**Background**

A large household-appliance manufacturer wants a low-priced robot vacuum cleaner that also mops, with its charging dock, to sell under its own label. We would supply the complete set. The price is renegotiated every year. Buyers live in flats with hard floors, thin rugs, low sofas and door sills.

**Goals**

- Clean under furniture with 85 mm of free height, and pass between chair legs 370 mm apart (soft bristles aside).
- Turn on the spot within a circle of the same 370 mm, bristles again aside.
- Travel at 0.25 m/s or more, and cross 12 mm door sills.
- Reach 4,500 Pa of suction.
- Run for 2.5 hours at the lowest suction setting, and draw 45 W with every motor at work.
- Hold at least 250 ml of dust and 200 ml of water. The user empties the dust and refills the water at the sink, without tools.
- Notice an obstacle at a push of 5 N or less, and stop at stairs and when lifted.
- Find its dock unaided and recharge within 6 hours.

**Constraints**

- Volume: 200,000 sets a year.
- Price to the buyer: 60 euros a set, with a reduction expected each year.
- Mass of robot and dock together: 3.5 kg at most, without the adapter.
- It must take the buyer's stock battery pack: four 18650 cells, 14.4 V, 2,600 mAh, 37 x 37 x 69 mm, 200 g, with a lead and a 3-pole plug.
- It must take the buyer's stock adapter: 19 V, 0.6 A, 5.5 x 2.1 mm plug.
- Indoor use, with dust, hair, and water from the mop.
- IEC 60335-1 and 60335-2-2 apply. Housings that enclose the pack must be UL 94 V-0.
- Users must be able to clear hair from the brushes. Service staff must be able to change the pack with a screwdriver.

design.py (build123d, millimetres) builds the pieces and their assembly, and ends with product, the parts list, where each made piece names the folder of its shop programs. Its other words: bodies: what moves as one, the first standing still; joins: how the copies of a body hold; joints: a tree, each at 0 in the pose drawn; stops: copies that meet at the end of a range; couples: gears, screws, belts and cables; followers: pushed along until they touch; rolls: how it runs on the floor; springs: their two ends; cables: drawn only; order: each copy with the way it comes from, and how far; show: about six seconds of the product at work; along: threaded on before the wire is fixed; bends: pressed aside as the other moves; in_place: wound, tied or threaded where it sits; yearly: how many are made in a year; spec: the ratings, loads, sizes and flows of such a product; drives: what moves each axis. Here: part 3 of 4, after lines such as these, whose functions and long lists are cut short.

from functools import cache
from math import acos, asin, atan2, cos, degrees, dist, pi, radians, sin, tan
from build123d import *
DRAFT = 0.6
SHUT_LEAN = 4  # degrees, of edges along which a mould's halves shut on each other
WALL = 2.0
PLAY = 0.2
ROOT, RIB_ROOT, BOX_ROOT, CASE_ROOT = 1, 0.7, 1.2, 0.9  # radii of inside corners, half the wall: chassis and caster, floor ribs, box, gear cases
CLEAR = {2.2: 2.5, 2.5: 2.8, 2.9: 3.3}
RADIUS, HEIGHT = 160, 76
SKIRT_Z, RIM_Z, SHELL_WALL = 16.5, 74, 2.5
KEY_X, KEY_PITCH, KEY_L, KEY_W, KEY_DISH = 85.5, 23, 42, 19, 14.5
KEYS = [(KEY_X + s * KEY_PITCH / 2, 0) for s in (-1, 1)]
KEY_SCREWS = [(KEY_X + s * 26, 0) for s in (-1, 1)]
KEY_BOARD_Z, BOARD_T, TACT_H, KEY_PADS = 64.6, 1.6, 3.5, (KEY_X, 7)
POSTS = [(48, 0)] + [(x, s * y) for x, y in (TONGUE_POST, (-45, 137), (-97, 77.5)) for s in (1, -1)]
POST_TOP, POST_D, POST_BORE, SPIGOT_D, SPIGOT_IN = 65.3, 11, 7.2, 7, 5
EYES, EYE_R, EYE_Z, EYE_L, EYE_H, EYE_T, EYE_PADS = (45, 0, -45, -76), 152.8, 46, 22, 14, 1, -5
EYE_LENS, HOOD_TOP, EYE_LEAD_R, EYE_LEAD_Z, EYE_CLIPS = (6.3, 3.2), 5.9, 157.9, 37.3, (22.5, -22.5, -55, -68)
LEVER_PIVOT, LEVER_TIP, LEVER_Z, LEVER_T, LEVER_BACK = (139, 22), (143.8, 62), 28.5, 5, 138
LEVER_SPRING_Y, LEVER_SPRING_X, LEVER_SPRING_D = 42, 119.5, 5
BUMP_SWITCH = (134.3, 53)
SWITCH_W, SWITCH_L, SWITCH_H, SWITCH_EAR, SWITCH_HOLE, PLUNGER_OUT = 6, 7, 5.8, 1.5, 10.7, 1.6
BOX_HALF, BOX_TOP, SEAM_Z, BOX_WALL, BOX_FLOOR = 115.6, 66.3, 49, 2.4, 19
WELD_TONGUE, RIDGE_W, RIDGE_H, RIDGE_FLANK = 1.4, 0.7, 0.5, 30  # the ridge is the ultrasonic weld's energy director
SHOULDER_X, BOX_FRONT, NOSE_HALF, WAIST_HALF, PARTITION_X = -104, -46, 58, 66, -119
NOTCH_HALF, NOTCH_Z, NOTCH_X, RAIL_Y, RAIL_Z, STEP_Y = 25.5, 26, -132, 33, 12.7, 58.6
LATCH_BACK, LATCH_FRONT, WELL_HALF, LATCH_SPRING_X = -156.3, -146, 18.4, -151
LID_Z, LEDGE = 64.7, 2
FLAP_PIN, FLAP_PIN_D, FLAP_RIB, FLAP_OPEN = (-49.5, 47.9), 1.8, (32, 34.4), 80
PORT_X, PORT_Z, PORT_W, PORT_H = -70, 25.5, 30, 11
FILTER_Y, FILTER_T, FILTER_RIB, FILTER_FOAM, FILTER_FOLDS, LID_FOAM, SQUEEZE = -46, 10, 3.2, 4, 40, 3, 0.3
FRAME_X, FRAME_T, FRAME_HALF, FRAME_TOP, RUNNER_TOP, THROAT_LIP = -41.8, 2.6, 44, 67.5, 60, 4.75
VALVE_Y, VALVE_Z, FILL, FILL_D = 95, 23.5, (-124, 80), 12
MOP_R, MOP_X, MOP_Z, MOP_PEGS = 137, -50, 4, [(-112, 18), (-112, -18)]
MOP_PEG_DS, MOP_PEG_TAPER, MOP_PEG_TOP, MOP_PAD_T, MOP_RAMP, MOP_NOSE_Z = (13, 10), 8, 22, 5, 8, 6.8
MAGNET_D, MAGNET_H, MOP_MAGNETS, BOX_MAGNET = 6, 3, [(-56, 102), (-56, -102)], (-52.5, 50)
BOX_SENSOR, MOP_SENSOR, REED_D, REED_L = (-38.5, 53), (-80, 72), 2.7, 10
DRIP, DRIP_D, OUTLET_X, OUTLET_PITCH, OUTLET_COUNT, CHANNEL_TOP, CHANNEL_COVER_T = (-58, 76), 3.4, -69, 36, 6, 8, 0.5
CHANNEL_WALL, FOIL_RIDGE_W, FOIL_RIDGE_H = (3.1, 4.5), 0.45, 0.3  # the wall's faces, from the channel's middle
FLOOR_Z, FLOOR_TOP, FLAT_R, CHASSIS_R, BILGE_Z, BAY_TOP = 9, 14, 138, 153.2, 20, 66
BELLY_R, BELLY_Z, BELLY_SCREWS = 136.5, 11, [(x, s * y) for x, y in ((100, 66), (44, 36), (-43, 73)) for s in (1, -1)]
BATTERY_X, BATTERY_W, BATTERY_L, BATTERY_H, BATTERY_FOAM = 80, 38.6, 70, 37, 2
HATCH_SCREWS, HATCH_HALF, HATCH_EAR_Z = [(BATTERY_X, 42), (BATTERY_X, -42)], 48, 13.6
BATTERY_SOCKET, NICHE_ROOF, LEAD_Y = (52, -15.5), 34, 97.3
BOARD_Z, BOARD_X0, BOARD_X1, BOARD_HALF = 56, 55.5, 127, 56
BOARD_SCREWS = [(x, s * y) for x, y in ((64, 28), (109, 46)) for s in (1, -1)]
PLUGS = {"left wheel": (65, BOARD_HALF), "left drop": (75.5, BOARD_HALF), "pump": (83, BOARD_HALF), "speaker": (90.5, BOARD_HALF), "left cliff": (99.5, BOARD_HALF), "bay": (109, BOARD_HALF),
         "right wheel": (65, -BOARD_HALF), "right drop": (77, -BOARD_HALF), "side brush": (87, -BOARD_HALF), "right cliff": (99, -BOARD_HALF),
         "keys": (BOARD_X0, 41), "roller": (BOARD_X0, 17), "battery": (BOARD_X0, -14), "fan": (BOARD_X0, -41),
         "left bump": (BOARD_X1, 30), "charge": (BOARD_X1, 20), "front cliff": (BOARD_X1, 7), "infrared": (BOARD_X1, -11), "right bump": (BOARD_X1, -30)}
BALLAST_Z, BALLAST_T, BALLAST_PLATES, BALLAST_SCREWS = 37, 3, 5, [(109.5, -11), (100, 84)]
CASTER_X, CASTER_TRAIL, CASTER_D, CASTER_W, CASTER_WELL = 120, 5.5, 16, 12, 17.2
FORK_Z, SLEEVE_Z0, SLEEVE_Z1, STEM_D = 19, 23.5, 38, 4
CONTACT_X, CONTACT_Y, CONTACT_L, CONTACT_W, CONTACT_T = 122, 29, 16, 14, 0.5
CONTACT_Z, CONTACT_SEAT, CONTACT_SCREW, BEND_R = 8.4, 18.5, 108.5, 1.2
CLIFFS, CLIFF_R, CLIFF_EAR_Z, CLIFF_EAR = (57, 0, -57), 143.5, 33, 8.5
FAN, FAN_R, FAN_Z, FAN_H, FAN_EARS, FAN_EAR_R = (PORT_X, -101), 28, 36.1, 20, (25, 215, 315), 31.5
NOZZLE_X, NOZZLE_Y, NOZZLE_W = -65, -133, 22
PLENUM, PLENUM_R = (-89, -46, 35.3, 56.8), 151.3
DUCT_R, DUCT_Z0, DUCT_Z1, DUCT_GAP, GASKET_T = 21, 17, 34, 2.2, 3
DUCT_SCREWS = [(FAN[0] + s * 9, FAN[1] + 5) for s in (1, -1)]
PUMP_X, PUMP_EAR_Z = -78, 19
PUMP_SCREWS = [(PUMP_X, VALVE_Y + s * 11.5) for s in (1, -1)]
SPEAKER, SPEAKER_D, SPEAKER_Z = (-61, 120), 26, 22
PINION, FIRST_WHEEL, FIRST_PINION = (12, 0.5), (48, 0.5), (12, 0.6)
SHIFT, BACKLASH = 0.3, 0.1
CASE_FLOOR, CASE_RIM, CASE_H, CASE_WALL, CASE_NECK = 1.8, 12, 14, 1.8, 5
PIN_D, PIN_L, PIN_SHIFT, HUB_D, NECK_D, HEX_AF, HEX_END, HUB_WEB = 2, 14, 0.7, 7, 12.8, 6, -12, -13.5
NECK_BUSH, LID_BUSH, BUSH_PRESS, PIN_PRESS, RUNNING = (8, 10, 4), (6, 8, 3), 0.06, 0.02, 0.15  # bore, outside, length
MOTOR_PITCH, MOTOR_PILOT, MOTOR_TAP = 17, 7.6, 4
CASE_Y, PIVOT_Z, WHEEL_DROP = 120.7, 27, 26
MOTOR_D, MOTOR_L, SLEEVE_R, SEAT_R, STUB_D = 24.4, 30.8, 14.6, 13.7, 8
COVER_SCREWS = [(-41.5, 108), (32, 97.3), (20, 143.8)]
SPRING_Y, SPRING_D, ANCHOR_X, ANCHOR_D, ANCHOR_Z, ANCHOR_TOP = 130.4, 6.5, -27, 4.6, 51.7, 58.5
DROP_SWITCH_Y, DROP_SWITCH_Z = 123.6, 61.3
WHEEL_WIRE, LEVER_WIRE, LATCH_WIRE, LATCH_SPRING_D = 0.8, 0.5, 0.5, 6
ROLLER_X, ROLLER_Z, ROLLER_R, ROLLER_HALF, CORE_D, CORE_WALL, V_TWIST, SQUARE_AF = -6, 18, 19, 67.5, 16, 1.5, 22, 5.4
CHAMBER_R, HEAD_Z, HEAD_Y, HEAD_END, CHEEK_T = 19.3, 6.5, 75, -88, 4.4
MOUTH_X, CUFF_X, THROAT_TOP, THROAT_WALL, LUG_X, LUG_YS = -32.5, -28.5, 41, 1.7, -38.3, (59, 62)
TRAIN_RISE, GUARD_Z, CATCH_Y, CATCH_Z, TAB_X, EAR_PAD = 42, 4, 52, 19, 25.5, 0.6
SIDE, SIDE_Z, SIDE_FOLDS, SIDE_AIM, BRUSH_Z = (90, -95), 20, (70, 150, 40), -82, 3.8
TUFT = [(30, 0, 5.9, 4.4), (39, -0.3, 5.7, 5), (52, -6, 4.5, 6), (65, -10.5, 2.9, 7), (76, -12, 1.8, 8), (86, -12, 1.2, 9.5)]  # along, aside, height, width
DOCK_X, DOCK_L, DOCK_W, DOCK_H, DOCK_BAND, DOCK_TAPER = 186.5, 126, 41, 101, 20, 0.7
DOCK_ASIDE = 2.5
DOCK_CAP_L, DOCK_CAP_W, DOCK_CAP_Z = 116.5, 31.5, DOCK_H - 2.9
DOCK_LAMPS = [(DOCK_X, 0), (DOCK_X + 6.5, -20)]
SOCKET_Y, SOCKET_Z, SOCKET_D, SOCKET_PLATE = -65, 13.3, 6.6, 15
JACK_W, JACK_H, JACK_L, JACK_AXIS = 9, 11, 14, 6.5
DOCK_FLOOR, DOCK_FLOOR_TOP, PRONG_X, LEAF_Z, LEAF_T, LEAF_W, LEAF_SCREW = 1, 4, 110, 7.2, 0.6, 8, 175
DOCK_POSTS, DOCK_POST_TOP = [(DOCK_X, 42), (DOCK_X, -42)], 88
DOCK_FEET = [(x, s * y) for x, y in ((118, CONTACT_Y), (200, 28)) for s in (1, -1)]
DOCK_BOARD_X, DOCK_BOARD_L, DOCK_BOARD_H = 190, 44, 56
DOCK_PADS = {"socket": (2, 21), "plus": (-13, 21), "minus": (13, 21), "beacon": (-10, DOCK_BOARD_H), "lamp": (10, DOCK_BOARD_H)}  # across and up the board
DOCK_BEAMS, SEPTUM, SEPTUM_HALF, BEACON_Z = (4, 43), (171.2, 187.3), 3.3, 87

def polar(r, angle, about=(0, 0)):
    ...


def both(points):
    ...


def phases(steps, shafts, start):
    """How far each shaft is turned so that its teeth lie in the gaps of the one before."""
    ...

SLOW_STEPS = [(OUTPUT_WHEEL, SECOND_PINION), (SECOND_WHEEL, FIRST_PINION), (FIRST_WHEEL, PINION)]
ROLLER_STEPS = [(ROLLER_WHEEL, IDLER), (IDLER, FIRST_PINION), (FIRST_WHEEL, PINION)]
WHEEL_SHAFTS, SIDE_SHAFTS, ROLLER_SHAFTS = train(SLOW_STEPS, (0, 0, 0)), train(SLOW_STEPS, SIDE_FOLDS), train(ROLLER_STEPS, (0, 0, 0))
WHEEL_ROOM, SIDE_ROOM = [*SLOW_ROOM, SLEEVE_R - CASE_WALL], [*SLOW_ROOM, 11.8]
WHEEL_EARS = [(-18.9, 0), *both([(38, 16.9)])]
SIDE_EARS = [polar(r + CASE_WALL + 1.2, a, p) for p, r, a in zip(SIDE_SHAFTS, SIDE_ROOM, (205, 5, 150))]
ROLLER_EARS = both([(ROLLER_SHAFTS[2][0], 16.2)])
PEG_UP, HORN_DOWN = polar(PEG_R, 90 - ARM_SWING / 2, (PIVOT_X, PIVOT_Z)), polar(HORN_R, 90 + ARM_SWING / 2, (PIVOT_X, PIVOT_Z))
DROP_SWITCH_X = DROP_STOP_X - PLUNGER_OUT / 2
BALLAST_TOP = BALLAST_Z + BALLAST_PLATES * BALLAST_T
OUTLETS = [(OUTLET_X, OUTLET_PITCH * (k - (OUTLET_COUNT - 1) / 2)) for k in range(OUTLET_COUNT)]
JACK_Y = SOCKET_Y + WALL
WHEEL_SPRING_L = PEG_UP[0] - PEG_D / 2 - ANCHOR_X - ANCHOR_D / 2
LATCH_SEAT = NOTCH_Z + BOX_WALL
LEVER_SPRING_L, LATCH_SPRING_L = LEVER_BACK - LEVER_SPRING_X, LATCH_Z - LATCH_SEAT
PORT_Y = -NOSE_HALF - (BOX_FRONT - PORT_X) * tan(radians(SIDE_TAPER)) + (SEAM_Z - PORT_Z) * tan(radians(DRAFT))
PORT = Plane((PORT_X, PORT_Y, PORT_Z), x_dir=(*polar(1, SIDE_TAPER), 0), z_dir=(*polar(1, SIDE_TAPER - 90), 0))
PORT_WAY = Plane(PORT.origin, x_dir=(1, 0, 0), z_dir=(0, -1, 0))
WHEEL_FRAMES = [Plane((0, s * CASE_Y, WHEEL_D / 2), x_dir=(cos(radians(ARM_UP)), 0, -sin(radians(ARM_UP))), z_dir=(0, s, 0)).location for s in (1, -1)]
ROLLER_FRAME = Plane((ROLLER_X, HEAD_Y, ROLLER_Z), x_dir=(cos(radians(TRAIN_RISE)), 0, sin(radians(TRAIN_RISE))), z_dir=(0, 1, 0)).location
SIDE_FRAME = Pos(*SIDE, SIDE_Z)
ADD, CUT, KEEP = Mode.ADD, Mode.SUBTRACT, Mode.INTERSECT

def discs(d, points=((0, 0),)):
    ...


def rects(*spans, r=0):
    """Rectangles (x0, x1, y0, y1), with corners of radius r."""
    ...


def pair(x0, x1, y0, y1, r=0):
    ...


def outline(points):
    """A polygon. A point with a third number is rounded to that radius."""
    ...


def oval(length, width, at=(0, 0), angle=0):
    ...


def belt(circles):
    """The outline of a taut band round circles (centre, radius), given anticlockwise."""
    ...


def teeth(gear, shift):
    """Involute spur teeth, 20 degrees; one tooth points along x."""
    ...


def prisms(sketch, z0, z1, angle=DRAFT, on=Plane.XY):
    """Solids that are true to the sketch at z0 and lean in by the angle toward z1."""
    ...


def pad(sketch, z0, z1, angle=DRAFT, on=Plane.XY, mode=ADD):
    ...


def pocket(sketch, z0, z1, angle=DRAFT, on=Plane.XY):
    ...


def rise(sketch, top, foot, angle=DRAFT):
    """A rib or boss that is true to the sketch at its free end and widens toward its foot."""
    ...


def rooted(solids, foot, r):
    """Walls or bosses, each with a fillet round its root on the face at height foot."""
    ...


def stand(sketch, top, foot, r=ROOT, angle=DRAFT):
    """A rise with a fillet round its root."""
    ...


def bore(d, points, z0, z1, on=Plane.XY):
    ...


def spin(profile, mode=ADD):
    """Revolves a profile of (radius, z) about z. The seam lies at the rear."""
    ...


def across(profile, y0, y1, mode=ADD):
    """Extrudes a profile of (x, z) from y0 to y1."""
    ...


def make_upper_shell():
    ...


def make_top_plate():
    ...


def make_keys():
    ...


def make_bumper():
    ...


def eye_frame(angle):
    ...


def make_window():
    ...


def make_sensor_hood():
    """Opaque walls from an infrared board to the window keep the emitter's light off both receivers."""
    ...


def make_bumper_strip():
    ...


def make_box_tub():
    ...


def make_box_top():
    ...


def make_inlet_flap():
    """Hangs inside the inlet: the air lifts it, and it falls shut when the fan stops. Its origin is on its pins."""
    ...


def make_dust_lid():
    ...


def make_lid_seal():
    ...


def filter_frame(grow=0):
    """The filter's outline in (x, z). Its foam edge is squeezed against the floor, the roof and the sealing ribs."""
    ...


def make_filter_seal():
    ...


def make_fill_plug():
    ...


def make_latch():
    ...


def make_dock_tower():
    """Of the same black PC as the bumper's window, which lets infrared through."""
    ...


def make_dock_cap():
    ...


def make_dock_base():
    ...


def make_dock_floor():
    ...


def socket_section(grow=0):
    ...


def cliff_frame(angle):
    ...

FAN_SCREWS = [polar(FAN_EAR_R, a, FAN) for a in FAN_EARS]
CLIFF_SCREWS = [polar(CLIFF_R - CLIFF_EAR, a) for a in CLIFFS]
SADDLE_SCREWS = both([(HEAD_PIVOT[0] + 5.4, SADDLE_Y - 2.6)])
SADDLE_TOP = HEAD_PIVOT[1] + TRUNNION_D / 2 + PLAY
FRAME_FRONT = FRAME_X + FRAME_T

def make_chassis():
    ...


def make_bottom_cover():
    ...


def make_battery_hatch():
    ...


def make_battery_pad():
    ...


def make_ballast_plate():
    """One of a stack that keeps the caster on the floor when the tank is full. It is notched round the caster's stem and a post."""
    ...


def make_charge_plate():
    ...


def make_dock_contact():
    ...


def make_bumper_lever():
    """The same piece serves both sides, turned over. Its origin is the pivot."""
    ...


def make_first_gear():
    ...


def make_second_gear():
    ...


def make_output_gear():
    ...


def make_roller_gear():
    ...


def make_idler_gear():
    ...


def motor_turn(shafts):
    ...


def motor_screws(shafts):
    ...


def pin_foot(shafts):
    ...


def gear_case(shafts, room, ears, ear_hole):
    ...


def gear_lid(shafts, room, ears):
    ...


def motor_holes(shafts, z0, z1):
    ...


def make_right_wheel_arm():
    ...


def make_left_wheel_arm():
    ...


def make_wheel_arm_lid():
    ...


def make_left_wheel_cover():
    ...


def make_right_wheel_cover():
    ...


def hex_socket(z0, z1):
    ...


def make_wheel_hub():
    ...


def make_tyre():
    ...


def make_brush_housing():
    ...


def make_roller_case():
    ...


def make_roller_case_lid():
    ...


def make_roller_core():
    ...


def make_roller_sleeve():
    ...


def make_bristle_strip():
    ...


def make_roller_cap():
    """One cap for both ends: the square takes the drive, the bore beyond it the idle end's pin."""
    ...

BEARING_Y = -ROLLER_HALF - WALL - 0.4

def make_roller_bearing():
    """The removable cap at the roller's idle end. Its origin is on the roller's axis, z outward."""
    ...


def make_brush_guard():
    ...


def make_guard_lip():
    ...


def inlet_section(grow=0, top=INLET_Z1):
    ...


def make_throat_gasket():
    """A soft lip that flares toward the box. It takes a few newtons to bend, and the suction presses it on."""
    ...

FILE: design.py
@cache
def make_inlet_frame():
    """Stands between the box and the brush housing: it takes the gasket's force, so that the housing floats freely."""
    wedge = lambda z: FRAME_FRONT + 0.5 + (z - FLOOR_TOP) * tan(radians(DRAFT))
    with BuildPart() as p:
        pad(rects((-FRAME_HALF, FRAME_HALF, FLOOR_TOP, FRAME_TOP)) - inlet_section(), FRAME_X, FRAME_FRONT, 0, Plane.YZ)
        pad(rects((4 - FRAME_HALF, FRAME_HALF - 4, 60, 62)), FRAME_FRONT, FRAME_FRONT + 7, 1, Plane.YZ)
        runner = outline([(FRAME_FRONT, FLOOR_TOP), (wedge(FLOOR_TOP), FLOOR_TOP), (wedge(RUNNER_TOP), RUNNER_TOP), (FRAME_FRONT, RUNNER_TOP)])
        for side in (1, -1):
            across(runner, side * (FRAME_HALF - 2.2), side * FRAME_HALF)
    return p.part


@cache
def make_bellows():
    """A rolling sleeve from the inlet frame (z = 0) to a cuff that is stretched over the housing's neck.
    Its two folds are 4.4 mm wide at the top, where the neck rises 7.5, and 2.2 at the bottom, where it sinks 2."""
    ring = lambda grow, folds=0: inlet_section(THROAT_WALL - 0.1 + grow + folds * (2.2 + skin), THROAT_TOP + folds * 2.2)
    length, skin = CUFF_X - FRAME_FRONT, 0.65
    with BuildPart() as p:
        pad(ring(3.5, 2), 0, 0.8, 0)
        pad(ring(skin, 2), 0, length - 2, 1)
        pocket(ring(0, 2), 0, length - 2 - skin, 1)
        pad(ring(skin, 1), length - 2 - skin, 1.5, 1)
        pocket(ring(0, 1), length - 2, 1.5 + skin, 1)
        pad(ring(skin), 1.5 + skin, length, 1)
        pocket(ring(0), 1.5, length, 1)
    return p.part


# Side brush

@cache
def make_side_case():
    with BuildPart() as p:
        gear_case(SIDE_SHAFTS, SIDE_ROOM, SIDE_EARS, CLEAR[2.2])
    return p.part


@cache
def make_side_case_lid():
    with BuildPart() as p:
        gear_lid(SIDE_SHAFTS, SIDE_ROOM, SIDE_EARS)
        motor_holes(SIDE_SHAFTS, CASE_RIM, CASE_H)
    return p.part


def tuft_channels():
    reach, _, z, _ = TUFT[0]
    return prisms(rects((14, reach + 1, -2.25, 2.25), (-reach - 1, -14, -2.25, 2.25)), z + 1.3 - SIDE_Z, BRUSH_Z - SIDE_Z, -SHUT_LEAN)


@cache
def make_side_brush():
    top, low, reach = FLOOR_Z - 0.6 - SIDE_Z, BRUSH_Z - SIDE_Z, TUFT[0][0]
    with BuildPart() as p:
        pad(discs(26) + rects((-reach, reach, -3.7, 3.7)), low, top, 2)
        pad(discs(11), top, -CASE_NECK - 0.4)
        hex_socket(-CASE_NECK - 0.4, HEX_END)
        pocket(discs(22.4) - discs(11), low, top - 1.6, 2)
        pocket(discs(6.6), low, HUB_WEB, 2)
        bore(CLEAR[2.9], [(0, 0)], low, HEX_END)
        add(tuft_channels(), mode=CUT)
    return p.part


@cache
def make_tuft():
    """A bundle of nylon bristles, fused at the root and fanning out to the tip."""
    root, _, z, width = TUFT[0]
    with BuildPart() as p:
        pad(rects((14.2, root + 0.5, -width / 2, width / 2)), z - 1.3 - SIDE_Z, z + 1.3 - SIDE_Z, 0)
        for k in range(-2, 3):
            strands = []
            for x, y, z, w in TUFT:
                shorter = (1.2 * (k % 2) + 0.3 * abs(k)) * (x == TUFT[-1][0])
                place = Plane((x - shorter, y + k * w / 5.4, z - SIDE_Z), x_dir=(0, 1, 0), z_dir=(1, 0, 0))
                strands.append((place * rects((-w / 12, w / 12, -1.2, 1.2))).face().outer_wire())
            add(Solid.make_loft(strands))
    return p.part


# Caster. The origin is on the floor, under the swivel.

def fork_pins(out=9.5):
    return [s for way in (1, -1) for s in prisms(discs(PIN_D - 0.06, [(-CASTER_TRAIL, CASTER_D / 2)]), way * out, way * (CASTER_W / 2), 0, Plane.XZ)]


@cache
def make_caster_fork():
    y = CASTER_W / 2 + 0.3
    with BuildPart() as p:
        pad(discs(2 * CASTER_WELL - 2), FORK_Z + WALL, FORK_Z, 0)
        stand(discs(8), SLEEVE_Z0, FORK_Z + WALL, angle=0)
        with BuildPart():
            rooted(prisms(rects((-11, 9, -y - 2.6, y + 2.6), r=2) - rects((-14, 6.8, -y, y), r=ROOT), FORK_Z, 4.5), FORK_Z, ROOT)
            across(outline([(-12.3, FORK_Z), (-10.6, 4.6, 4), (1, 4.6, 4), (10.3, 12.7), (10.3, FORK_Z)]), -11, 11, KEEP)
        bore(STEM_D - 0.06, [(0, 0)], FORK_Z, SLEEVE_Z0)
        add(fork_pins(), mode=CUT)
    return p.part

@cache
def make_caster_roller():
    r, w = CASTER_D / 2, CASTER_W / 2
    with BuildPart() as p:
        half = [(2.7, w), (2.9, 1), (r - 2.6, 1), (r - 2.8, w - 0.3), (r - 0.9, w - 0.3, 1.2)]
        spin([(PIN_D / 2 + 0.1, w), *half, (r, 0), *[(q[0], -q[1], *q[2:]) for q in half[::-1]], (PIN_D / 2 + 0.1, -w)])
    return p.part


CLIP_D, CLIP_T, STEM_GROOVE = 3.2, 0.6, SLEEVE_Z1 + 0.1 - FORK_Z  # groove for a DIN 6799 clip
STEM_PROFILE = [(0, -1.5), (3.1, -1.5), (3.4, -1.2), (3.4, 0), (STEM_D / 2, 0), (STEM_D / 2, STEM_GROOVE + 2.1), (STEM_D / 2 - 0.4, STEM_GROOVE + 2.5), (0, STEM_GROOVE + 2.5)]


@cache
def make_caster_stem():
    with BuildPart() as p:
        spin(STEM_PROFILE)
        pocket(discs(STEM_D + 1) - discs(CLIP_D), STEM_GROOVE, STEM_GROOVE + CLIP_T + 0.1, 0)
    return p.part


# Air and water

def duct_cutter():
    return prisms(rects((-PORT_W / 2, PORT_W / 2, -PORT_H / 2, PORT_H / 2), r=1), -1, 36, DRAFT, PORT_WAY)


@cache
def make_fan_duct():
    neck = rects((PORT_X - PORT_W / 2 - 3, PORT_X + PORT_W / 2 + 3, FAN[1], PORT_Y + 2))
    with BuildPart() as p:
        pad(discs(2 * DUCT_R, [FAN]) + neck, DUCT_Z1, DUCT_Z0)
        pocket(rects((-30, 30, -20, 20)), DUCT_GAP, -10, 0, PORT)
        pocket(discs(2 * DUCT_R - 6, [FAN]), DUCT_Z1, DUCT_Z0 + 1.8)
        add(duct_cutter(), mode=CUT)
        bore(CLEAR[2.2], DUCT_SCREWS, DUCT_Z0, DUCT_Z0 + 1.8)
    return p.part


@cache
def make_port_gasket():
    with BuildPart() as p:
        pad(rects((-PORT_W / 2 - 3, PORT_W / 2 + 3, -PORT_H / 2 - 3, PORT_H / 2 + 3), r=1) - rects((-PORT_W / 2, PORT_W / 2, -PORT_H / 2, PORT_H / 2), r=1), 0, GASKET_T, 0)
    return p.part


@cache
def make_fan_gasket():
    with BuildPart() as p:
        pad(discs(2 * DUCT_R) - discs(2 * DUCT_R - 7), 0, GASKET_T, 0)
    return p.part


def nozzle_section(grow=0):
    return rects((NOZZLE_X - NOZZLE_W / 2 - grow, NOZZLE_X + NOZZLE_W / 2 + grow, FAN_Z + 2 - grow, FAN_Z + FAN_H + grow), r=1 + max(grow, 0))


@cache
def make_exhaust_duct():
    """A collar on the blower's nozzle, and a tray that spreads the air over the four open vents."""
    x0, x1, z0, z1 = PLENUM
    tray = lambda grow: rects((x0 - grow, x1 + grow, z0 - grow, z1 + grow), r=1 + grow)
    with BuildPart() as p:
        pad(tray(1.9), 115, RADIUS, DRAFT, Plane.XZ)
        pocket(discs(2 * PLENUM_R), 0, HEIGHT, 0)
        pad(nozzle_section(1.9), 145, -NOZZLE_Y - 3.5, DRAFT, Plane.XZ)
        with BuildPart(mode=CUT) as room:
            pad(tray(0), 115, RADIUS, -DRAFT, Plane.XZ)
            pocket(discs(2 * PLENUM_R + 2.6), 0, HEIGHT, 0)
            fillet(room.faces().sort_by_distance((0, 0, (z0 + z1) / 2))[0].edges(), RIB_ROOT)
        pocket(nozzle_section(0.1), -NOZZLE_Y - 3.5, 146, -DRAFT, Plane.XZ)
        pad(discs(2 * RADIUS - 5.9), 0, HEIGHT, 0, mode=KEEP)
    return p.part


def mop_plan(front=MOP_X):
    return (discs(2 * MOP_R) & rects((-170, front, -170, 170))) - rects((-170, NOTCH_X + 2, -RAIL_Y - 3, RAIL_Y + 3), r=4)


@cache
def make_mop_plate():
    top, (x, y), reach, nose = MOP_Z + SHELL_WALL, DRIP, OUTLETS[-1][1], MOP_X + MOP_RAMP
    channel = lambda w: rects((x - w, x + w, -w, y + w), (OUTLET_X, x, -w, w), (OUTLET_X - w, OUTLET_X + w, -reach - w, reach + w))
    with BuildPart() as p:
        # the front edge turns up like a ski
        pad(mop_plan(nose + 1), MOP_Z, CHANNEL_TOP, 1)
        across(outline([(-170, MOP_Z), (MOP_X, MOP_Z), (nose, MOP_NOSE_Z), (nose, CHANNEL_TOP), (nose - 2.5, CHANNEL_TOP), (MOP_X, top), (-170, top)]), -170, 170, KEEP)
        # a channel leads from the drip nozzle to the middle, and both ways to the outlets
        inner, outer = CHANNEL_WALL
        pad(channel(outer) - channel(inner), top, CHANNEL_TOP, 0)
        # a ridge on its wall, as moulded: the weld melts it into the cover
        pad(channel((inner + outer + FOIL_RIDGE_W) / 2) - channel((inner + outer - FOIL_RIDGE_W) / 2), CHANNEL_TOP, CHANNEL_TOP + FOIL_RIDGE_H, RIDGE_FLANK)
        bore(1, OUTLETS, MOP_Z, top)
        pad(pair(-124, OUTLET_X - 4, 41.3, 42.7) + pair(-108, OUTLET_X - 4, MOP_SENSOR[1] - 0.7, MOP_SENSOR[1] + 0.7), top, CHANNEL_TOP, 0)
        # two tapered pegs of unlike size let it on one way only; magnets hold it there and at both front corners
        for d, peg in zip(MOP_PEG_DS, MOP_PEGS):
            rise(discs(d + 2.5, [peg]), SKIRT_Z, top)
            pad(discs(d - 0.3, [peg]), SKIRT_Z, MOP_PEG_TOP, MOP_PEG_TAPER)
            pocket(discs(d - 1.2, [peg]), MOP_Z, SKIRT_Z - 1.8)
            pocket(discs(d - 4.4, [peg]), SKIRT_Z - 1.8, MOP_PEG_TOP - MAGNET_H - 1.8)
        bore(MAGNET_D + 0.1, MOP_PEGS, MOP_PEG_TOP, MOP_PEG_TOP - MAGNET_H)
        pad(discs(MAGNET_D + 3, [*MOP_MAGNETS, MOP_SENSOR]), top, FLOOR_Z, 2)
        bore(MAGNET_D + 0.1, [*MOP_MAGNETS, MOP_SENSOR], FLOOR_Z, FLOOR_Z - MAGNET_H)
    return p.part


@cache
def make_channel_cover():
    (x, y), reach, w = DRIP, OUTLETS[-1][1], CHANNEL_WALL[1]
    half = [(OUTLET_X - w, reach + w, 1), (OUTLET_X + w, reach + w, 1)]
    with BuildPart() as p:
        pad(outline([*half, (OUTLET_X + w, y + w, 1), (x + w, y + w, 1), (x + w, -w, 1), (OUTLET_X + w, -w, 1), *[(u, -v, r) for u, v, r in half[::-1]]]), 0, CHANNEL_COVER_T, 0)
        bore(3, [DRIP], 0, CHANNEL_COVER_T)
    return p.part


@cache
def make_drip_seal():
    """A sleeve on the nozzle, whose thin skirt seals round the hole in the channel's cover."""
    r, low = DRIP_D / 2 - 0.1, CHANNEL_TOP + CHANNEL_COVER_T - 0.25
    return lathe([(r, BELLY_Z), (r + 1, BELLY_Z), (r + 1, FLOOR_Z + 0.6), (r + 2, low), (r + 1.4, low), (r + 0.5, FLOOR_Z + 0.2), (r, FLOOR_Z + 0.2)])


@cache
def make_mop_pad():
    """The sprung wheels leave it up to 3.5 N with the tank dry, and 6 N full."""
    with BuildPart() as p:
        pad(mop_plan(), 0, MOP_PAD_T, 0)
    return p.part



def coil(d, wire, length):
    with BuildPart() as p:
        pad(discs(d) - discs(d - 2 * wire), 0, length, 0)
    return p.part


def make_wheel_spring():
    return coil(SPRING_D, WHEEL_WIRE, WHEEL_SPRING_L)


def make_bumper_spring():
    return coil(LEVER_SPRING_D, LEVER_WIRE, LEVER_SPRING_L)


def make_latch_spring():
    return coil(LATCH_SPRING_D, LATCH_WIRE, LATCH_SPRING_L)



def main_board_plan():
    return [(BOARD_X0, -BOARD_HALF), (BOARD_X1 - 13, -BOARD_HALF), (BOARD_X1, 20 - BOARD_HALF), (BOARD_X1, BOARD_HALF - 20), (BOARD_X1 - 13, BOARD_HALF), (BOARD_X0, BOARD_HALF)]


def plug_way(name):
    x, y = PLUGS[name]
    return (0, 1) if y == BOARD_HALF else (0, -1) if y == -BOARD_HALF else (-1, 0) if x == BOARD_X0 else (1, 0)


def board(plan, thickness, holes=(), d=0):
    with BuildPart() as p:
        pad(plan, 0, thickness, 0)
        if holes:
            bore(d, holes, 0, thickness)
    return p.part


@cache
def make_main_board():
    pegs = [(BOARD_X0 + 5.2, PLUGS[name][1] + y) for name, y in (("battery", 0), ("roller", 0), ("fan", -2.35), ("fan", 2.35))]  # of the Micro-Fit sockets
    return board(outline(main_board_plan()) - discs(3, pegs), BOARD_T, BOARD_SCREWS, 3.2)


KEY_BOARD = [(KEY_X + x, y) for x, y in ((-30, -5), (-19, -5), (-16, -8.4), (30, -8.4), (30, 10), (-30, 10))]
EYE_BOARD = (-EYE_L / 2, EYE_L / 2, -EYE_H / 2, EYE_H / 2)
DOCK_BOARD = (-DOCK_BOARD_L / 2, DOCK_BOARD_L / 2, 0, DOCK_BOARD_H)


@cache
def make_key_board():
    return board(outline(KEY_BOARD), BOARD_T, KEY_SCREWS, 2.7)


@cache
def make_infrared_board():
    return board(rects(EYE_BOARD), EYE_T)


@cache
def make_dock_board():
    return board(rects(DOCK_BOARD), BOARD_T)


# Bought parts

def lathe(profile):
    with BuildPart() as p:
        spin(profile)
    return p.part


@cache
def make_tapping_screw(d=2.9, length=9.5):
    head, high = {2.2: (4.2, 1.8), 2.9: (5.5, 2.4)}[d]
    with BuildPart() as p:
        spin([(0, -length), (d / 10, -length), (d / 2, 0.8 * d - length), (d / 2, 0), (head / 2, 0), (head / 2, 0.58 * high), (head / 3, high), (0, high)])
        pocket(rects((-d / 2, d / 2, -d / 9, d / 9), (-d / 9, d / 9, -d / 2, d / 2)), high, high * 0.45, 0)
    return p.part


@cache
def make_motor_screw():
    with BuildPart() as p:
        spin([(0, -5), (0.95, -5), (1.25, -4.7), (1.25, 0), (2.5, 0), (2.5, 0.95), (1.45, 2.1), (0, 2.1)])
        pocket(rects((-1.2, 1.2, -0.3, 0.3), (-0.3, 0.3, -1.2, 1.2)), 2.1, 0.9, 0)
    return p.part


@cache
def make_washer(hole=3.2, d=7, t=0.5):
    return lathe([(hole / 2, 0), (d / 2, 0), (d / 2, t), (hole / 2, t)])


@cache
def make_bush(hole=8, d=10, length=4):
    return lathe([(hole / 2, 0), (d / 2 - 0.3, 0), (d / 2, 0.3), (d / 2, length - 0.3), (d / 2 - 0.3, length), (hole / 2, length)])


@cache
def make_pin(d=PIN_D, length=PIN_L):
    return lathe([(0, 0), (d * 0.4, 0), (d / 2, d / 10), (d / 2, length - d / 10), (d * 0.4, length), (0, length)])


@cache
def make_knurled_pin(d=PIN_D, length=18, knurl=2.6):
    with BuildPart() as p:
        add(make_pin(d, length))
        for angle in range(0, 360, 60):
            pocket(Rot(0, 0, angle) * rects((d / 2 - 0.15, d, -0.1, 0.1)), 0, knurl, 0)
    return p.part


@cache
def make_magnet():
    r = MAGNET_D / 2
    return lathe([(0, 0), (r - 0.15, 0), (r, 0.2), (r, MAGNET_H - 0.2), (r - 0.15, MAGNET_H), (0, MAGNET_H)])


@cache
def make_clip():
    with BuildPart() as p:
        pad(discs(7) - discs(CLIP_D) - rects((0, 4, -1.35, 1.35)), 0, CLIP_T, 0)
    return p.part


@cache
def make_motor(d=MOTOR_D, length=MOTOR_L, encoder=True):
    """A brushed can motor. Its face is at z = 0, the can below; two M2.5 holes lie on y."""
    with BuildPart() as p:
        spin([(0, 1.5), (MOTOR_PILOT / 2 - 0.1, 1.5), (MOTOR_PILOT / 2 - 0.1, 0), (d / 2, 0, 0.8), (d / 2, -length, 0.8), (4, -length), (4, -length - 1.5), (0, -length - 1.5)])
        pad(rects((-d / 2 + 2.5, -d / 2 + 3, -1.2, 1.2), (d / 2 - 3, d / 2 - 2.5, -1.2, 1.2)), -length, -length - 2, 0)
        if encoder:
            pad(discs(d - 1), -length - 1.5, -length - 2.7, 0)
            pad(rects((-9, -7, -2, 2), (7.5, 11, -4, 4)), -length - 2.7, -length - 5.7, 0)
        pocket(rects((-d, 0.6 - d / 2, -3, 3), (d / 2 - 0.6, d, -3, 3)), 4 - length, 6.5 - length, 0)
        bore(2.5, both([(0, MOTOR_PITCH / 2)]), 0, -MOTOR_TAP)
        bore(2.1, [(0, 0)], 2, -length - 3)
    return p.part


@cache
def make_rotor(length=MOTOR_L, pinion_at=CASE_FLOOR + 0.4, encoder=True):
    """The motor's shaft with its brass pinion, and the encoder's magnet."""
    with BuildPart() as p:
        pad(discs(2), -length - (5.5 if encoder else 1.5), pinion_at + 4.4, 0)
        pad(teeth(PINION, SHIFT), pinion_at, pinion_at + 4.4, 0)
        if encoder:
            pad(discs(12), -length - 3.2, -length - 5.5, 0)
    return p.part


@cache
def make_blower():
    with BuildPart() as p:
        pad(discs(2 * FAN_R, [FAN]), FAN_Z, FAN_Z + FAN_H + 1, 0)
        fillet(p.edges().group_by(Axis.Z)[-1], 3)
        across(nozzle_section(), FAN[1], NOZZLE_Y)
        for point in FAN_SCREWS:
            pad(belt([(FAN, 8), (point, 3.5)]), FAN_Z, FAN_Z + WALL, 0)
        pad(discs(30, [FAN]), FAN_Z + FAN_H + 1, FAN_Z + FAN_H + 6, 0)
        pad(rects((FAN[0] + 12, FAN[0] + 18, FAN[1] - 5, FAN[1] + 5)), FAN_Z + FAN_H + 1, FAN_Z + FAN_H + 5, 0)
        bore(2 * FAN_R - 4, [FAN], FAN_Z + 1.5, FAN_Z + FAN_H - 1.5)
        across(nozzle_section(-1.5), FAN[1], NOZZLE_Y, CUT)
        bore(24, [FAN], FAN_Z, FAN_Z + 2)
        bore(3.1, [FAN], FAN_Z + 10, FAN_Z + FAN_H + 4.5)
        bore(CLEAR[2.9], FAN_SCREWS, FAN_Z, FAN_Z + WALL)
    return p.part


@cache
def make_impeller():
    with BuildPart() as p:
        spin([(0, 9), (3, 10), (7, 15.5), (22, 15.5), (22, 17), (1.5, 17), (1.5, FAN_H + 4.4), (0, FAN_H + 4.4)])
        for angle in range(0, 360, 40):
            pad(Rot(0, 0, angle) * outline([(9, 0), (10, -0.4), (18, 12), (17, 12.4)]), 15.6, 4, 0)
    return p.part


@cache
def make_battery():
    """Four 18650 cells in a sleeve, with their protection board on one end."""
    with BuildPart() as p:
        across(rects((-18.5, 18.5, 0, BATTERY_H), r=9.2), -33, 33)
        across(rects((-12, 12, 4, 33)), 33, 35.5)
        for x, z in ((-20, 18.5), (20, 18.5), (0, -1.5), (0, 38.5)):
            across(discs(7, [(x, z)]), -33, 33, CUT)
    return p.part


@cache
def make_battery_socket():
    """A Micro-Fit 3.0 panel housing, mouth down. Its origin is on the underside of the panel."""
    with BuildPart() as p:
        pad(socket_section(), -7.6, 9.3, 0)
        pad(rects((-2.8, 2.8, -7, 7)), WALL, WALL + 1, 0)
        pad(outline([(-5.4, -2.5), (5.4, -2.5), (5.95, -0.05), (-5.95, -0.05)]), -1.5, 1.5, 0, Plane.YZ)
        across(outline([(-2.8, -7), (-2.8, -5.4), (-3.4, -5.4)]), -1.5, 1.5)
        pocket(socket_section(-0.7), -7.6, -1.5, 0)
    return p.part


@cache
def make_battery_plug():
    """The housing on the pack's lead, with its thumb latch. Its origin is the socket's."""
    with BuildPart() as p:
        pad(socket_section(-0.75), -15.5, -1.5, 0)
        across(outline([(-2, -14), (-2, -12.5), (-3.6, -12.5), (-3.6, -5.35), (-2.9, -5.35), (-3.6, -3.6), (-4.5, -3.6), (-4.5, -14)]), -1.5, 1.5)
    return p.part


@cache
def make_switch():
    """A detector microswitch. The plunger leaves the face at x = 0."""
    with BuildPart() as p:
        pad(rects((-SWITCH_L, 0, -SWITCH_W / 2, SWITCH_W / 2)), -SWITCH_H / 2, SWITCH_H / 2, 0)
        pad(rects((-SWITCH_HOLE - 2.8, -SWITCH_L, -SWITCH_W / 2, SWITCH_W / 2)), -SWITCH_EAR / 2, SWITCH_EAR / 2, 0)
        bore(CLEAR[2.2], [(-SWITCH_HOLE, 0)], -1, 1)
        bore(2.1, [(0, 0)], 0, -4.7, Plane.YZ)
    return p.part


@cache
def make_plunger():
    with BuildPart() as p:
        pad(discs(2), -3, PLUNGER_OUT, 0, Plane.YZ)
    return p.part


@cache
def make_tact_switch():
    with BuildPart() as p:
        pad(rects((-3, 3, -3, 3)), 0, TACT_H - 0.8, 0)
        pad(discs(3.4), 0, TACT_H, 0)
    return p.part


@cache
def make_cliff_sensor():
    with BuildPart() as p:
        pad(rects((-3.5, 3.5, -7, 7)), 1.5, -15, 0)
        pad(rects((-CLIFF_EAR - 2.8, 0, -3, 3)), 0, 1.5, 0)
        pad(discs(4, both([(0, 3.4)])), -15, -16, 20)
        bore(CLEAR[2.2], [(-CLIFF_EAR, 0)], 0, 1.5)
    return p.part


@cache
def make_reed_sensor():
    return lathe([(0, 0), (REED_D / 2, 0, 0.5), (REED_D / 2, REED_L), (0, REED_L)])


@cache
def make_pump():
    """A micro diaphragm pump. The inlet points back into the tank's valve; the origin is on it."""
    x, z = PUMP_X - SHOULDER_X, PUMP_EAR_Z - VALVE_Z
    with BuildPart() as p:
        pad(rects((-7.5, 7.5, -7.5, 7.5), r=3), 8, 22, 0, Plane.YZ)
        pad(discs(14.6), 22, 40, 0, Plane.YZ)
        pad(discs(3), 0.5, 8, 0, Plane.YZ)
        pad(discs(3, [(14, 0)]), 7, 13, 0)
        pad(oval(28.6, 5.6, (x, 0), 90), z, z + 1.5, 0)
        bore(CLEAR[2.2], both([(x, PUMP_SCREWS[0][1] - VALVE_Y)]), z, z + 1.5)
        bore(1.6, [(0, 0)], 0, 14.8, Plane.YZ)
        bore(1.6, [(14, 0)], 0, 13)
    return p.part


@cache
def make_valve():
    """Shut until the pump sucks. Its bead holds it in the tank's wall, and its nose seals on the pump's inlet."""
    inside = -BOX_WALL - 0.1
    return lathe([(1, inside - 1.8), (2.8, inside - 1.8), (3.6, inside), (3.3, inside), (3.3, 0), (4.5, 0), (4.5, 1.5), (3.4, 1.5), (3.4, 5), (2.1, 5), (1.25, 4.2), (1.25, 0), (1, 0)])


@cache
def make_speaker():
    return lathe([(0, 1.5), (SPEAKER_D / 2 - 2, 0), (SPEAKER_D / 2, 0), (SPEAKER_D / 2, 2.5), (7, 4.5), (7, 7), (0, 7)])


@cache
def make_filter():
    """Pleats in a frame, with a finger ledge on their dirty side."""
    x0, x1, z0, z1 = filter_frame()
    folds = [(x0 + 2 + (x1 - x0 - 4) * k / FILTER_FOLDS, 3.9 * (-1) ** k) for k in range(FILTER_FOLDS + 1)]
    with BuildPart() as p:
        across(rects(filter_frame()) - rects(filter_frame(-2.5)), -FILTER_T / 2, FILTER_T / 2)
        pad(outline([(x, y - 0.9) for x, y in folds] + [(x, y + 0.9) for x, y in folds[::-1]]), z0 + 2, z1 - 2, 0)
        across(rects((x0 + 15, x1 - 15, z1 - 2.5, z1)), 0, FILTER_T / 2 + 1.9)
    return p.part


@cache
def make_lamp():
    with BuildPart() as p:
        spin([(0, 0), (1.9, 0), (1.9, 1), (1.5, 1), (1.5, 5.15, 1.4), (0, 5.15)])
        pad(rects((-1.5, -1, -0.25, 0.25), (1, 1.5, -0.25, 0.25)), 0, -4, 0)
    return p.part


@cache
def make_socket():
    """A socket for the 5.5 x 2.1 barrel plug, with two solder lugs. Its origin is in its mouth."""
    with BuildPart() as p:
        pad(rects((-JACK_W / 2, JACK_W / 2, -JACK_AXIS, JACK_H - JACK_AXIS)), 0, -JACK_L, 0)
        pocket(discs(6.3) - discs(2), 0, -9.5, 0)
        pad(rects(*[(x - 0.2, x + 0.2, 0, JACK_H - JACK_AXIS + 3) for x in (-0.9, 0.9)]), 3.5 - JACK_L, 1.5 - JACK_L, 0)
    return p.part


@cache
def make_foot():
    return lathe([(0, -1), (3.35, -1), (4, 0), (0, 0)])


# Places

FLIP = Rot(180, 0, 0)
DOCK = Pos(0, DOCK_ASIDE, 0)
ROLLER_MOTOR, SIDE_MOTOR = (27.7, 38, False), (32, 17, False)
SIDE_PINION_AT = CASE_H - CASE_FLOOR - 4.8
ROLLER_MID = ROLLER_FRAME * Pos(0, 0, -HEAD_Y)
SLOW_DRIVES = [(frame, WHEEL_SHAFTS) for frame in WHEEL_FRAMES] + [(SIDE_FRAME, SIDE_SHAFTS)]
TRAINS = [(frame, shafts, SLOW_STEPS) for frame, shafts in SLOW_DRIVES] + [(ROLLER_FRAME, ROLLER_SHAFTS, ROLLER_STEPS)]
DROP_SWITCHES = [Pos(DROP_SWITCH_X, s * DROP_SWITCH_Y, DROP_SWITCH_Z) for s in (1, -1)]
BUMP_SWITCHES = [Pos(x, y, LEVER_Z) for x, y in both([BUMP_SWITCH])]


def on_shaft(n, k):
    """The place of the gear on shaft k of train n: left wheel, right wheel, side brush, roller."""
    frame, shafts, steps = TRAINS[n]
    return frame * Pos(*shafts[k]) * Rot(0, 0, phases(steps, shafts, SIDE_AIM if shafts is SIDE_SHAFTS else 0)[k])


def at(points, z, frame=Location(), turn=Location()):
    return [frame * Pos(x, y, z) * turn for x, y in points]


if __name__ == "__main__":
    screw, small, long = make_tapping_screw(), make_tapping_screw(2.2, 6.5), make_tapping_screw(2.2, 19)
    side_motor = SIDE_FRAME * Pos(*SIDE_SHAFTS[3], CASE_H) * Rot(0, 0, motor_turn(SIDE_SHAFTS)) * FLIP
    side_brush = SIDE_FRAME * Rot(0, 0, SIDE_AIM)
    caster_axle = Pos(CASTER_X - CASTER_TRAIL, 0, CASTER_D / 2) * Rot(90, 0, 0)
    battery_socket = Pos(*BATTERY_SOCKET, NICHE_ROOF) * Rot(0, 0, 180)
    magnets = [*at(MOP_PEGS, MOP_PEG_TOP), *at(MOP_PEGS, MOP_PEG_TOP - MAGNET_H), *at([*MOP_MAGNETS, MOP_SENSOR], FLOOR_Z - MAGNET_H), *at(MOP_MAGNETS, FLOOR_Z), *at([BOX_MAGNET], SKIRT_Z)]
    forward = Rot(0, 90, 0)
    assembly = Compound(children=[
        Location() * make_chassis(),  # Chassis-1
        Location() * make_upper_shell(),  # Upper shell-1
        Location() * make_top_plate(),  # Top plate-1
        Location() * make_keys(),  # Keys-1
        Pos(0, 0, KEY_BOARD_Z) * make_key_board(),  # Key board-1
        *[place * make_tact_switch() for place in at(KEYS, KEY_BOARD_Z + BOARD_T)],  # Key switch
        *[place * small for place in at(KEY_SCREWS, KEY_BOARD_Z, turn=FLIP)],  # Key board screw
        *[place * screw for place in at(POSTS, POST_TOP - SPIGOT_IN - WALL, turn=FLIP)],  # Shell screw
        Pos(0, 0, BOARD_Z) * make_main_board(),  # Main board-1
        *[place * make_tapping_screw(2.9, 6.5) for place in at(BOARD_SCREWS, BOARD_Z + BOARD_T)],  # Board screw
        *[Pos(0, 0, BALLAST_Z + k * BALLAST_T) * make_ballast_plate() for k in range(BALLAST_PLATES)],  # Ballast plate
        *[place * make_tapping_screw(2.9, 25) for place in at(BALLAST_SCREWS, BALLAST_TOP)],  # Ballast screw
        Location() * make_bottom_cover(),  # Bottom cover-1
        *[place * small for place in at(BELLY_SCREWS, HATCH_EAR_Z - 1.8, turn=FLIP)],  # Bottom screw
        Pos(BATTERY_X, -1.25, BELLY_Z) * make_battery(),  # Battery-1
        Pos(BATTERY_X, 0, BELLY_Z + BATTERY_H) * make_battery_pad(),  # Battery pad-1
        battery_socket * make_battery_socket(),  # Battery socket-1
        battery_socket * make_battery_plug(),  # Battery plug-1
        Location() * make_battery_hatch(),  # Battery hatch-1
        *[place * small for place in at(HATCH_SCREWS, HATCH_EAR_Z - 1.8, turn=FLIP)],  # Hatch screw
        *[Pos(0, s * CONTACT_Y, 0) * make_charge_plate() for s in (1, -1)],  # Charge plate
        *[place * small for place in at(both([(CONTACT_SCREW, CONTACT_Y)]), CONTACT_SEAT + CONTACT_T)],  # Terminal screw
        *[cliff_frame(angle) * make_cliff_sensor() for angle in CLIFFS],  # Cliff sensor
        *[place * small for place in at(CLIFF_SCREWS, CLIFF_EAR_Z + 1.5)],  # Sensor screw
        *[place * make_reed_sensor() for place in at([BOX_SENSOR, MOP_SENSOR], FLOOR_TOP)],  # Reed sensor
        Pos(*SPEAKER, SPEAKER_Z) * make_speaker(),  # Speaker-1
        Location() * make_bumper(),  # Bumper-1
        Location() * make_window(),  # Bumper window-1
        Location() * make_bumper_strip(),  # Bumper strip-1
        *[eye_frame(angle) * make_infrared_board() for angle in EYES],  # Infrared board
        *[eye_frame(angle) * make_sensor_hood() for angle in EYES],  # Sensor hood
        *[Pos(x, y, LEVER_Z) * (FLIP if y < 0 else Location()) * make_bumper_lever() for x, y in both([LEVER_PIVOT])],  # Bumper lever
        *[place * make_washer(2.7, 6) for place in at(both([LEVER_PIVOT]), LEVER_Z + LEVER_T / 2 + PLAY)],  # Lever washer
        *[place * small for place in at(both([LEVER_PIVOT]), LEVER_Z + LEVER_T / 2 + PLAY + 0.5)],  # Lever screw
        *[place * make_bumper_spring() for place in at(both([(LEVER_SPRING_X, LEVER_SPRING_Y)]), LEVER_Z, turn=forward)],  # Bumper spring
        *[place * make_switch() for place in BUMP_SWITCHES + DROP_SWITCHES],  # Switch
        *[place * make_plunger() for place in BUMP_SWITCHES + DROP_SWITCHES],  # Switch plunger
        *[place * Pos(-SWITCH_HOLE, 0, SWITCH_EAR / 2) * small for place in BUMP_SWITCHES + [q * FLIP for q in DROP_SWITCHES]],  # Switch screw
        WHEEL_FRAMES[0] * make_left_wheel_arm(),  # Left wheel arm-1
        WHEEL_FRAMES[1] * make_right_wheel_arm(),  # Right wheel arm-1
        *[frame * make_wheel_arm_lid() for frame in WHEEL_FRAMES],  # Wheel arm lid
        *[place * small for frame in WHEEL_FRAMES for place in at(WHEEL_EARS, CASE_H, frame)],  # Arm lid screw
        *[frame * Pos(*WHEEL_SHAFTS[3]) * make_motor() for frame in WHEEL_FRAMES],  # Wheel motor
        *[on_shaft(n, 3) * make_rotor() for n in (0, 1)],  # Wheel rotor
        *[on_shaft(n, 2) * make_first_gear() for n in range(4)],  # First gear
        *[on_shaft(n, 1) * make_second_gear() for n in range(3)],  # Second gear
        *[place * make_output_gear() for place in (on_shaft(n, 0) for n in range(3))],  # Output gear
        *[place * make_pin() for frame, shafts, _ in TRAINS for place in at(shafts[1:3], pin_foot(shafts), frame)],  # Gear pin
        *[frame * Pos(0, 0, -CASE_NECK) * make_bush(*NECK_BUSH) for frame, _, _ in TRAINS],  # Neck bush
        *[frame * Pos(0, 0, CASE_RIM) * make_bush(*LID_BUSH) for frame, _, _ in TRAINS],  # Lid bush
        *[place * make_motor_screw() for frame, shafts, _ in TRAINS for place in (at(motor_screws(shafts), CASE_RIM, frame, FLIP) if shafts is SIDE_SHAFTS else at(motor_screws(shafts), CASE_FLOOR, frame))],  # Motor screw
        *[frame * make_wheel_hub() for frame in WHEEL_FRAMES],  # Wheel hub
        *[frame * make_tyre() for frame in WHEEL_FRAMES],  # Tyre
        *[frame * Pos(0, 0, HUB_WEB) * FLIP * screw for frame in (*WHEEL_FRAMES, SIDE_FRAME)],  # Hub screw
        Location() * make_left_wheel_cover(),  # Left wheel cover-1
        Location() * make_right_wheel_cover(),  # Right wheel cover-1
        *[Pos(x, s * y, PIVOT_Z + WALL) * screw for s in (1, -1) for x, y in COVER_SCREWS],  # Cover screw
        *[place * make_wheel_spring() for place in at(both([(ANCHOR_X + ANCHOR_D / 2, SPRING_Y)]), PEG_UP[1], turn=forward)],  # Wheel spring
        *[place * make_washer(2.7, 6) for place in at(both([(ANCHOR_X, SPRING_Y)]), ANCHOR_TOP)],  # Anchor washer
        *[place * small for place in at(both([(ANCHOR_X, SPRING_Y)]), ANCHOR_TOP + 0.5)],  # Anchor screw
        Location() * make_brush_housing(),  # Brush housing-1
        ROLLER_FRAME * make_roller_case(),  # Roller gear case-1
        ROLLER_FRAME * make_roller_case_lid(),  # Roller gear lid-1
        *[place * long for place in at(ROLLER_EARS, CASE_H + EAR_PAD, ROLLER_FRAME)],  # Roller case screw
        ROLLER_FRAME * Pos(*ROLLER_SHAFTS[3]) * make_motor(*ROLLER_MOTOR),  # Roller motor-1
        on_shaft(3, 3) * make_rotor(ROLLER_MOTOR[1], encoder=False),  # Roller rotor-1
        on_shaft(3, 1) * make_idler_gear(),  # Idler gear-1
        on_shaft(3, 0) * make_roller_gear(),  # Roller gear-1
        ROLLER_MID * make_roller_core(),  # Roller core-1

        ROLLER_MID * make_roller_sleeve(),  # Roller blades-1
        *[ROLLER_MID * Rot(0, 0, angle) * make_bristle_strip() for angle in (0, 180)],  # Bristle strip
        *[ROLLER_MID * turn * Pos(0, 0, ROLLER_HALF) * make_roller_cap() for turn in (Location(), FLIP)],  # Roller cap
        ROLLER_MID * FLIP * Pos(0, 0, ROLLER_HALF - 12) * make_knurled_pin(3, 20, 6),  # Roller pin-1
        Pos(ROLLER_X, BEARING_Y, ROLLER_Z) * Rot(90, 0, 0) * make_roller_bearing(),  # Roller bearing-1
        Location() * make_brush_guard(),  # Brush guard-1
        Location() * make_guard_lip(),  # Guard lip-1
        Location() * make_inlet_frame(),  # Inlet frame-1
        Plane.YZ.offset(FRAME_FRONT).location * make_bellows(),  # Bellows-1
        Plane.YZ.offset(FRAME_X).location * Rot(0, 180, 0) * make_throat_gasket(),  # Throat gasket-1
        *[place * make_washer(3.2, 9, 0.8) for place in at(SADDLE_SCREWS, SADDLE_TOP)],  # Pivot washer
        *[place * screw for place in at(SADDLE_SCREWS, SADDLE_TOP + 0.8)],  # Pivot screw
        SIDE_FRAME * make_side_case(),  # Side gear case-1
        SIDE_FRAME * make_side_case_lid(),  # Side gear lid-1
        *[place * long for place in at(SIDE_EARS, CASE_H, SIDE_FRAME)],  # Side case screw
        side_motor * make_motor(*SIDE_MOTOR),  # Side motor-1
        on_shaft(2, 3) * Pos(0, 0, CASE_H) * FLIP * make_rotor(SIDE_MOTOR[1], SIDE_PINION_AT, False),  # Side rotor-1
        side_brush * make_side_brush(),  # Side brush-1
        *[side_brush * Rot(0, 0, angle) * make_tuft() for angle in (0, 180)],  # Tuft
        Pos(CASTER_X, 0, 0) * make_caster_fork(),  # Caster fork-1
        Pos(CASTER_X, 0, FORK_Z) * make_caster_stem(),  # Caster stem-1
        Pos(CASTER_X, 0, SLEEVE_Z1 + 0.15) * make_clip(),  # Caster clip-1
        caster_axle * make_caster_roller(),  # Caster roller-1
        caster_axle * Pos(0, 0, -9) * make_knurled_pin(),  # Caster axle-1
        Location() * make_fan_duct(),  # Fan duct-1
        *[place * small for place in at(DUCT_SCREWS, DUCT_Z0 + 1.8)],  # Duct screw
        PORT.location * Pos(0, 0, DUCT_GAP - GASKET_T) * make_port_gasket(),  # Port gasket-1
        Pos(*FAN, DUCT_Z1) * make_fan_gasket(),  # Fan gasket-1
        Location() * make_blower(),  # Blower-1
        Pos(*FAN, FAN_Z) * make_impeller(),  # Impeller-1
        *[place * screw for place in at(FAN_SCREWS, FAN_Z + WALL)],  # Blower screw
        Location() * make_exhaust_duct(),  # Exhaust duct-1
        Pos(SHOULDER_X, VALVE_Y, VALVE_Z) * make_pump(),  # Pump-1
        *[place * small for place in at(PUMP_SCREWS, PUMP_EAR_Z + 1.5)],  # Pump screw
        Pos(*DRIP) * make_drip_seal(),  # Drip seal-1
        Location() * make_box_tub(),  # Box tub-1
        Location() * make_box_top(),  # Box top-1
        Pos(FLAP_PIN[0], 0, FLAP_PIN[1]) * make_inlet_flap(),  # Inlet flap-1
        Location() * make_dust_lid(),  # Dust lid-1
        Pos(0, 0, LID_Z - LID_FOAM) * make_lid_seal(),  # Lid seal-1
        Pos(0, FILTER_Y, 0) * make_filter(),  # Filter-1
        Plane.XZ.offset(-FILTER_Y).location * make_filter_seal(),  # Filter seal-1
        Pos(*FILL, LID_Z) * make_fill_plug(),  # Fill plug-1
        Pos(SHOULDER_X - 0.27, VALVE_Y, VALVE_Z) * forward * make_valve(),  # Tank valve-1
        Location() * make_latch(),  # Latch-1
        Pos(LATCH_SPRING_X, 0, LATCH_SEAT) * make_latch_spring(),  # Latch spring-1
        Location() * make_mop_plate(),  # Mop plate-1
        Pos(0, 0, CHANNEL_TOP) * make_channel_cover(),  # Channel cover-1
        Location() * make_mop_pad(),  # Mop pad-1
        *[place * make_magnet() for place in magnets],  # Magnet
        DOCK * make_dock_floor(),  # Dock floor-1
        DOCK * make_dock_base(),  # Dock base-1
        DOCK * make_dock_tower(),  # Dock tower-1
        DOCK * make_dock_cap(),  # Dock cap-1
        *[place * screw for place in at(DOCK_POSTS, DOCK_POST_TOP - WALL, DOCK, FLIP)],  # Dock screw
        *[DOCK * Pos(0, s * CONTACT_Y, 0) * make_dock_contact() for s in (1, -1)],  # Dock contact
        *[place * small for place in at(both([(LEAF_SCREW, CONTACT_Y)]), LEAF_Z + LEAF_T, DOCK)],  # Contact screw
        DOCK * Plane((DOCK_BOARD_X + BOARD_T, 0, DOCK_FLOOR_TOP), x_dir=(0, -1, 0), z_dir=(-1, 0, 0)).location * make_dock_board(),  # Dock board-1
        DOCK * Pos(DOCK_X, JACK_Y, SOCKET_Z) * Rot(90, 0, 0) * make_socket(),  # Dock socket-1
        DOCK * Pos(*DOCK_LAMPS[0], BEACON_Z - 1) * make_lamp(),  # Dock beacon-1
        DOCK * Pos(*DOCK_LAMPS[1], DOCK_CAP_Z - WALL - 1) * make_lamp(),  # Dock lamp-1
        *[place * make_foot() for place in at(DOCK_FEET, DOCK_FLOOR, DOCK)],  # Dock foot
    ])


# The product

def copies(name, *numbers):
    return [f"{name}-{k}" for k in numbers]


def made(name, material, finish, **more):
    return name, {"folder": name.lower().replace(" ", "_"), "material": material, "finish": finish, **more}


def bought(what, *names, **more):
    return [(name, {"bought": what, **more}) for name in names]


def motor(what, can, rotor, grams, rotor_grams=2):
    holes = [{"male": False, "d": 2.5, "pitch": 0.45, "from": [x, y, 0], "to": [x, y, -MOTOR_TAP]} for x, y in both([(0, MOTOR_PITCH / 2)])]
    return bought(what, can, material="steel", finish="zinc steel", grams=grams, threads=holes) + bought(what, rotor, material="brass", finish="brass", grams=rotor_grams)


def put(names, way, travel=80):
    return {"put": [names] if isinstance(names, str) else names, "from": list(way), "travel": travel}


def group(name, first, *steps):
    return {"group": name, "steps": [{"put": [first] if isinstance(first, str) else first}, *steps]}


def hinge(name, on, point, axis, **more):
    return {"name": name, "type": "hinge", "on": on, "moves": name, "at": list(point), "axis": list(axis), **more}


def slide(name, on, point, axis, travel, **more):
    return {"name": name, "type": "slide", "on": on, "moves": name, "at": list(point), "axis": list(axis), "range": [0, travel], **more}


def lead(d, finish, *points):
    """A cable through points (x, y, z); a body's name before a point holds for it and those after it."""
    body, way = "frame", []
    for point in points:
        if isinstance(point, str):
            body = point
        else:
            way.append((body, Vector(point)))
    heading = lambda k: sum(((q[1] - p[1]).normalized() for p, q in zip(way[max(k - 1, 0):k + 1], way[max(k, 1):k + 2])), Vector()).normalized()
    return {"d": d, "finish": finish, "through": [[b, list(p), list(heading(k))] for k, (b, p) in enumerate(way)]}


def pair_of(d, colours, *points):
    """Cores side by side, out and back, along the way of one lead."""
    way = lead(d, None, *points)["through"]
    aside, asides = Vector(way[0][2]).cross(Vector(0.01, 0, 1)), []
    for _, _, heading in way:
        aside = (aside - Vector(heading) * aside.dot(Vector(heading))).normalized()
        asides.append(aside * d)
    return [{"d": d, "finish": f"{colour} plastic", "through": [[body, list(Vector(p) + step * (k - 0.5)), heading] for (body, p, heading), step in zip(way, asides)]}
            for k, colour in enumerate(colours)]


def plug(name):
    """The mouth of a socket on the main board, and a point just outside it."""
    (x, y), out = PLUGS[name], plug_way(name)
    return (x - out[0], y - out[1], BOARD_Z + BOARD_T + 1.5), (x + 3 * out[0], y + 3 * out[1], BOARD_Z + BOARD_T + 1.5)


def dock_pad(name, behind=0):
    return DOCK_BOARD_X + behind, -DOCK_PADS[name][0], DOCK_FLOOR_TOP + DOCK_PADS[name][1]


def tower_lead(name, lamp, z):
    """From a lamp to its plug, with a loop behind the board: about 130 mm, to plug it in while the tower is off."""
    x, y, top = dock_pad(name, -1.5)
    s = 1 if y > 0 else -1
    loop = [(196, s * 7, 64), (198, s * 8, 45), (198, s * 16, 34), (198, s * 26, 44), (196, s * 28, 64), (190, s * 22, 76), (x, y + s * 2, 72)]
    return [(u, v + DOCK_ASIDE, w) for u, v, w in ((*lamp, z), (*lamp, z - 6), *loop, (x, y, top + 3), (x, y, top - 1))]


def eye_lead(a, b):
    """From one infrared board to the next: under its ribs, and along the window."""
    way, steps = 1 if b > a else -1, 6
    ends = [(EYE_R + EYE_T, 1, EYE_Z + EYE_PADS), (EYE_LEAD_R - 1.2, 1.8, EYE_LEAD_Z + 1.8), (EYE_LEAD_R, 3.6, EYE_LEAD_Z)]
    return [*[(*polar(r, a + way * turn), z) for r, turn, z in ends], *[(*polar(EYE_LEAD_R, a + (b - a) * k / steps), EYE_LEAD_Z) for k in range(1, steps)],
            *[(*polar(r, b - way * turn), z) for r, turn, z in ends[::-1]]]


WHITE, BLACK, SMOKED, GREY, RED_WIRE, BLACK_WIRE = "white plastic", "#141416 plastic", "#45484c plastic", "#8d9094 plastic", "red plastic", "black plastic"
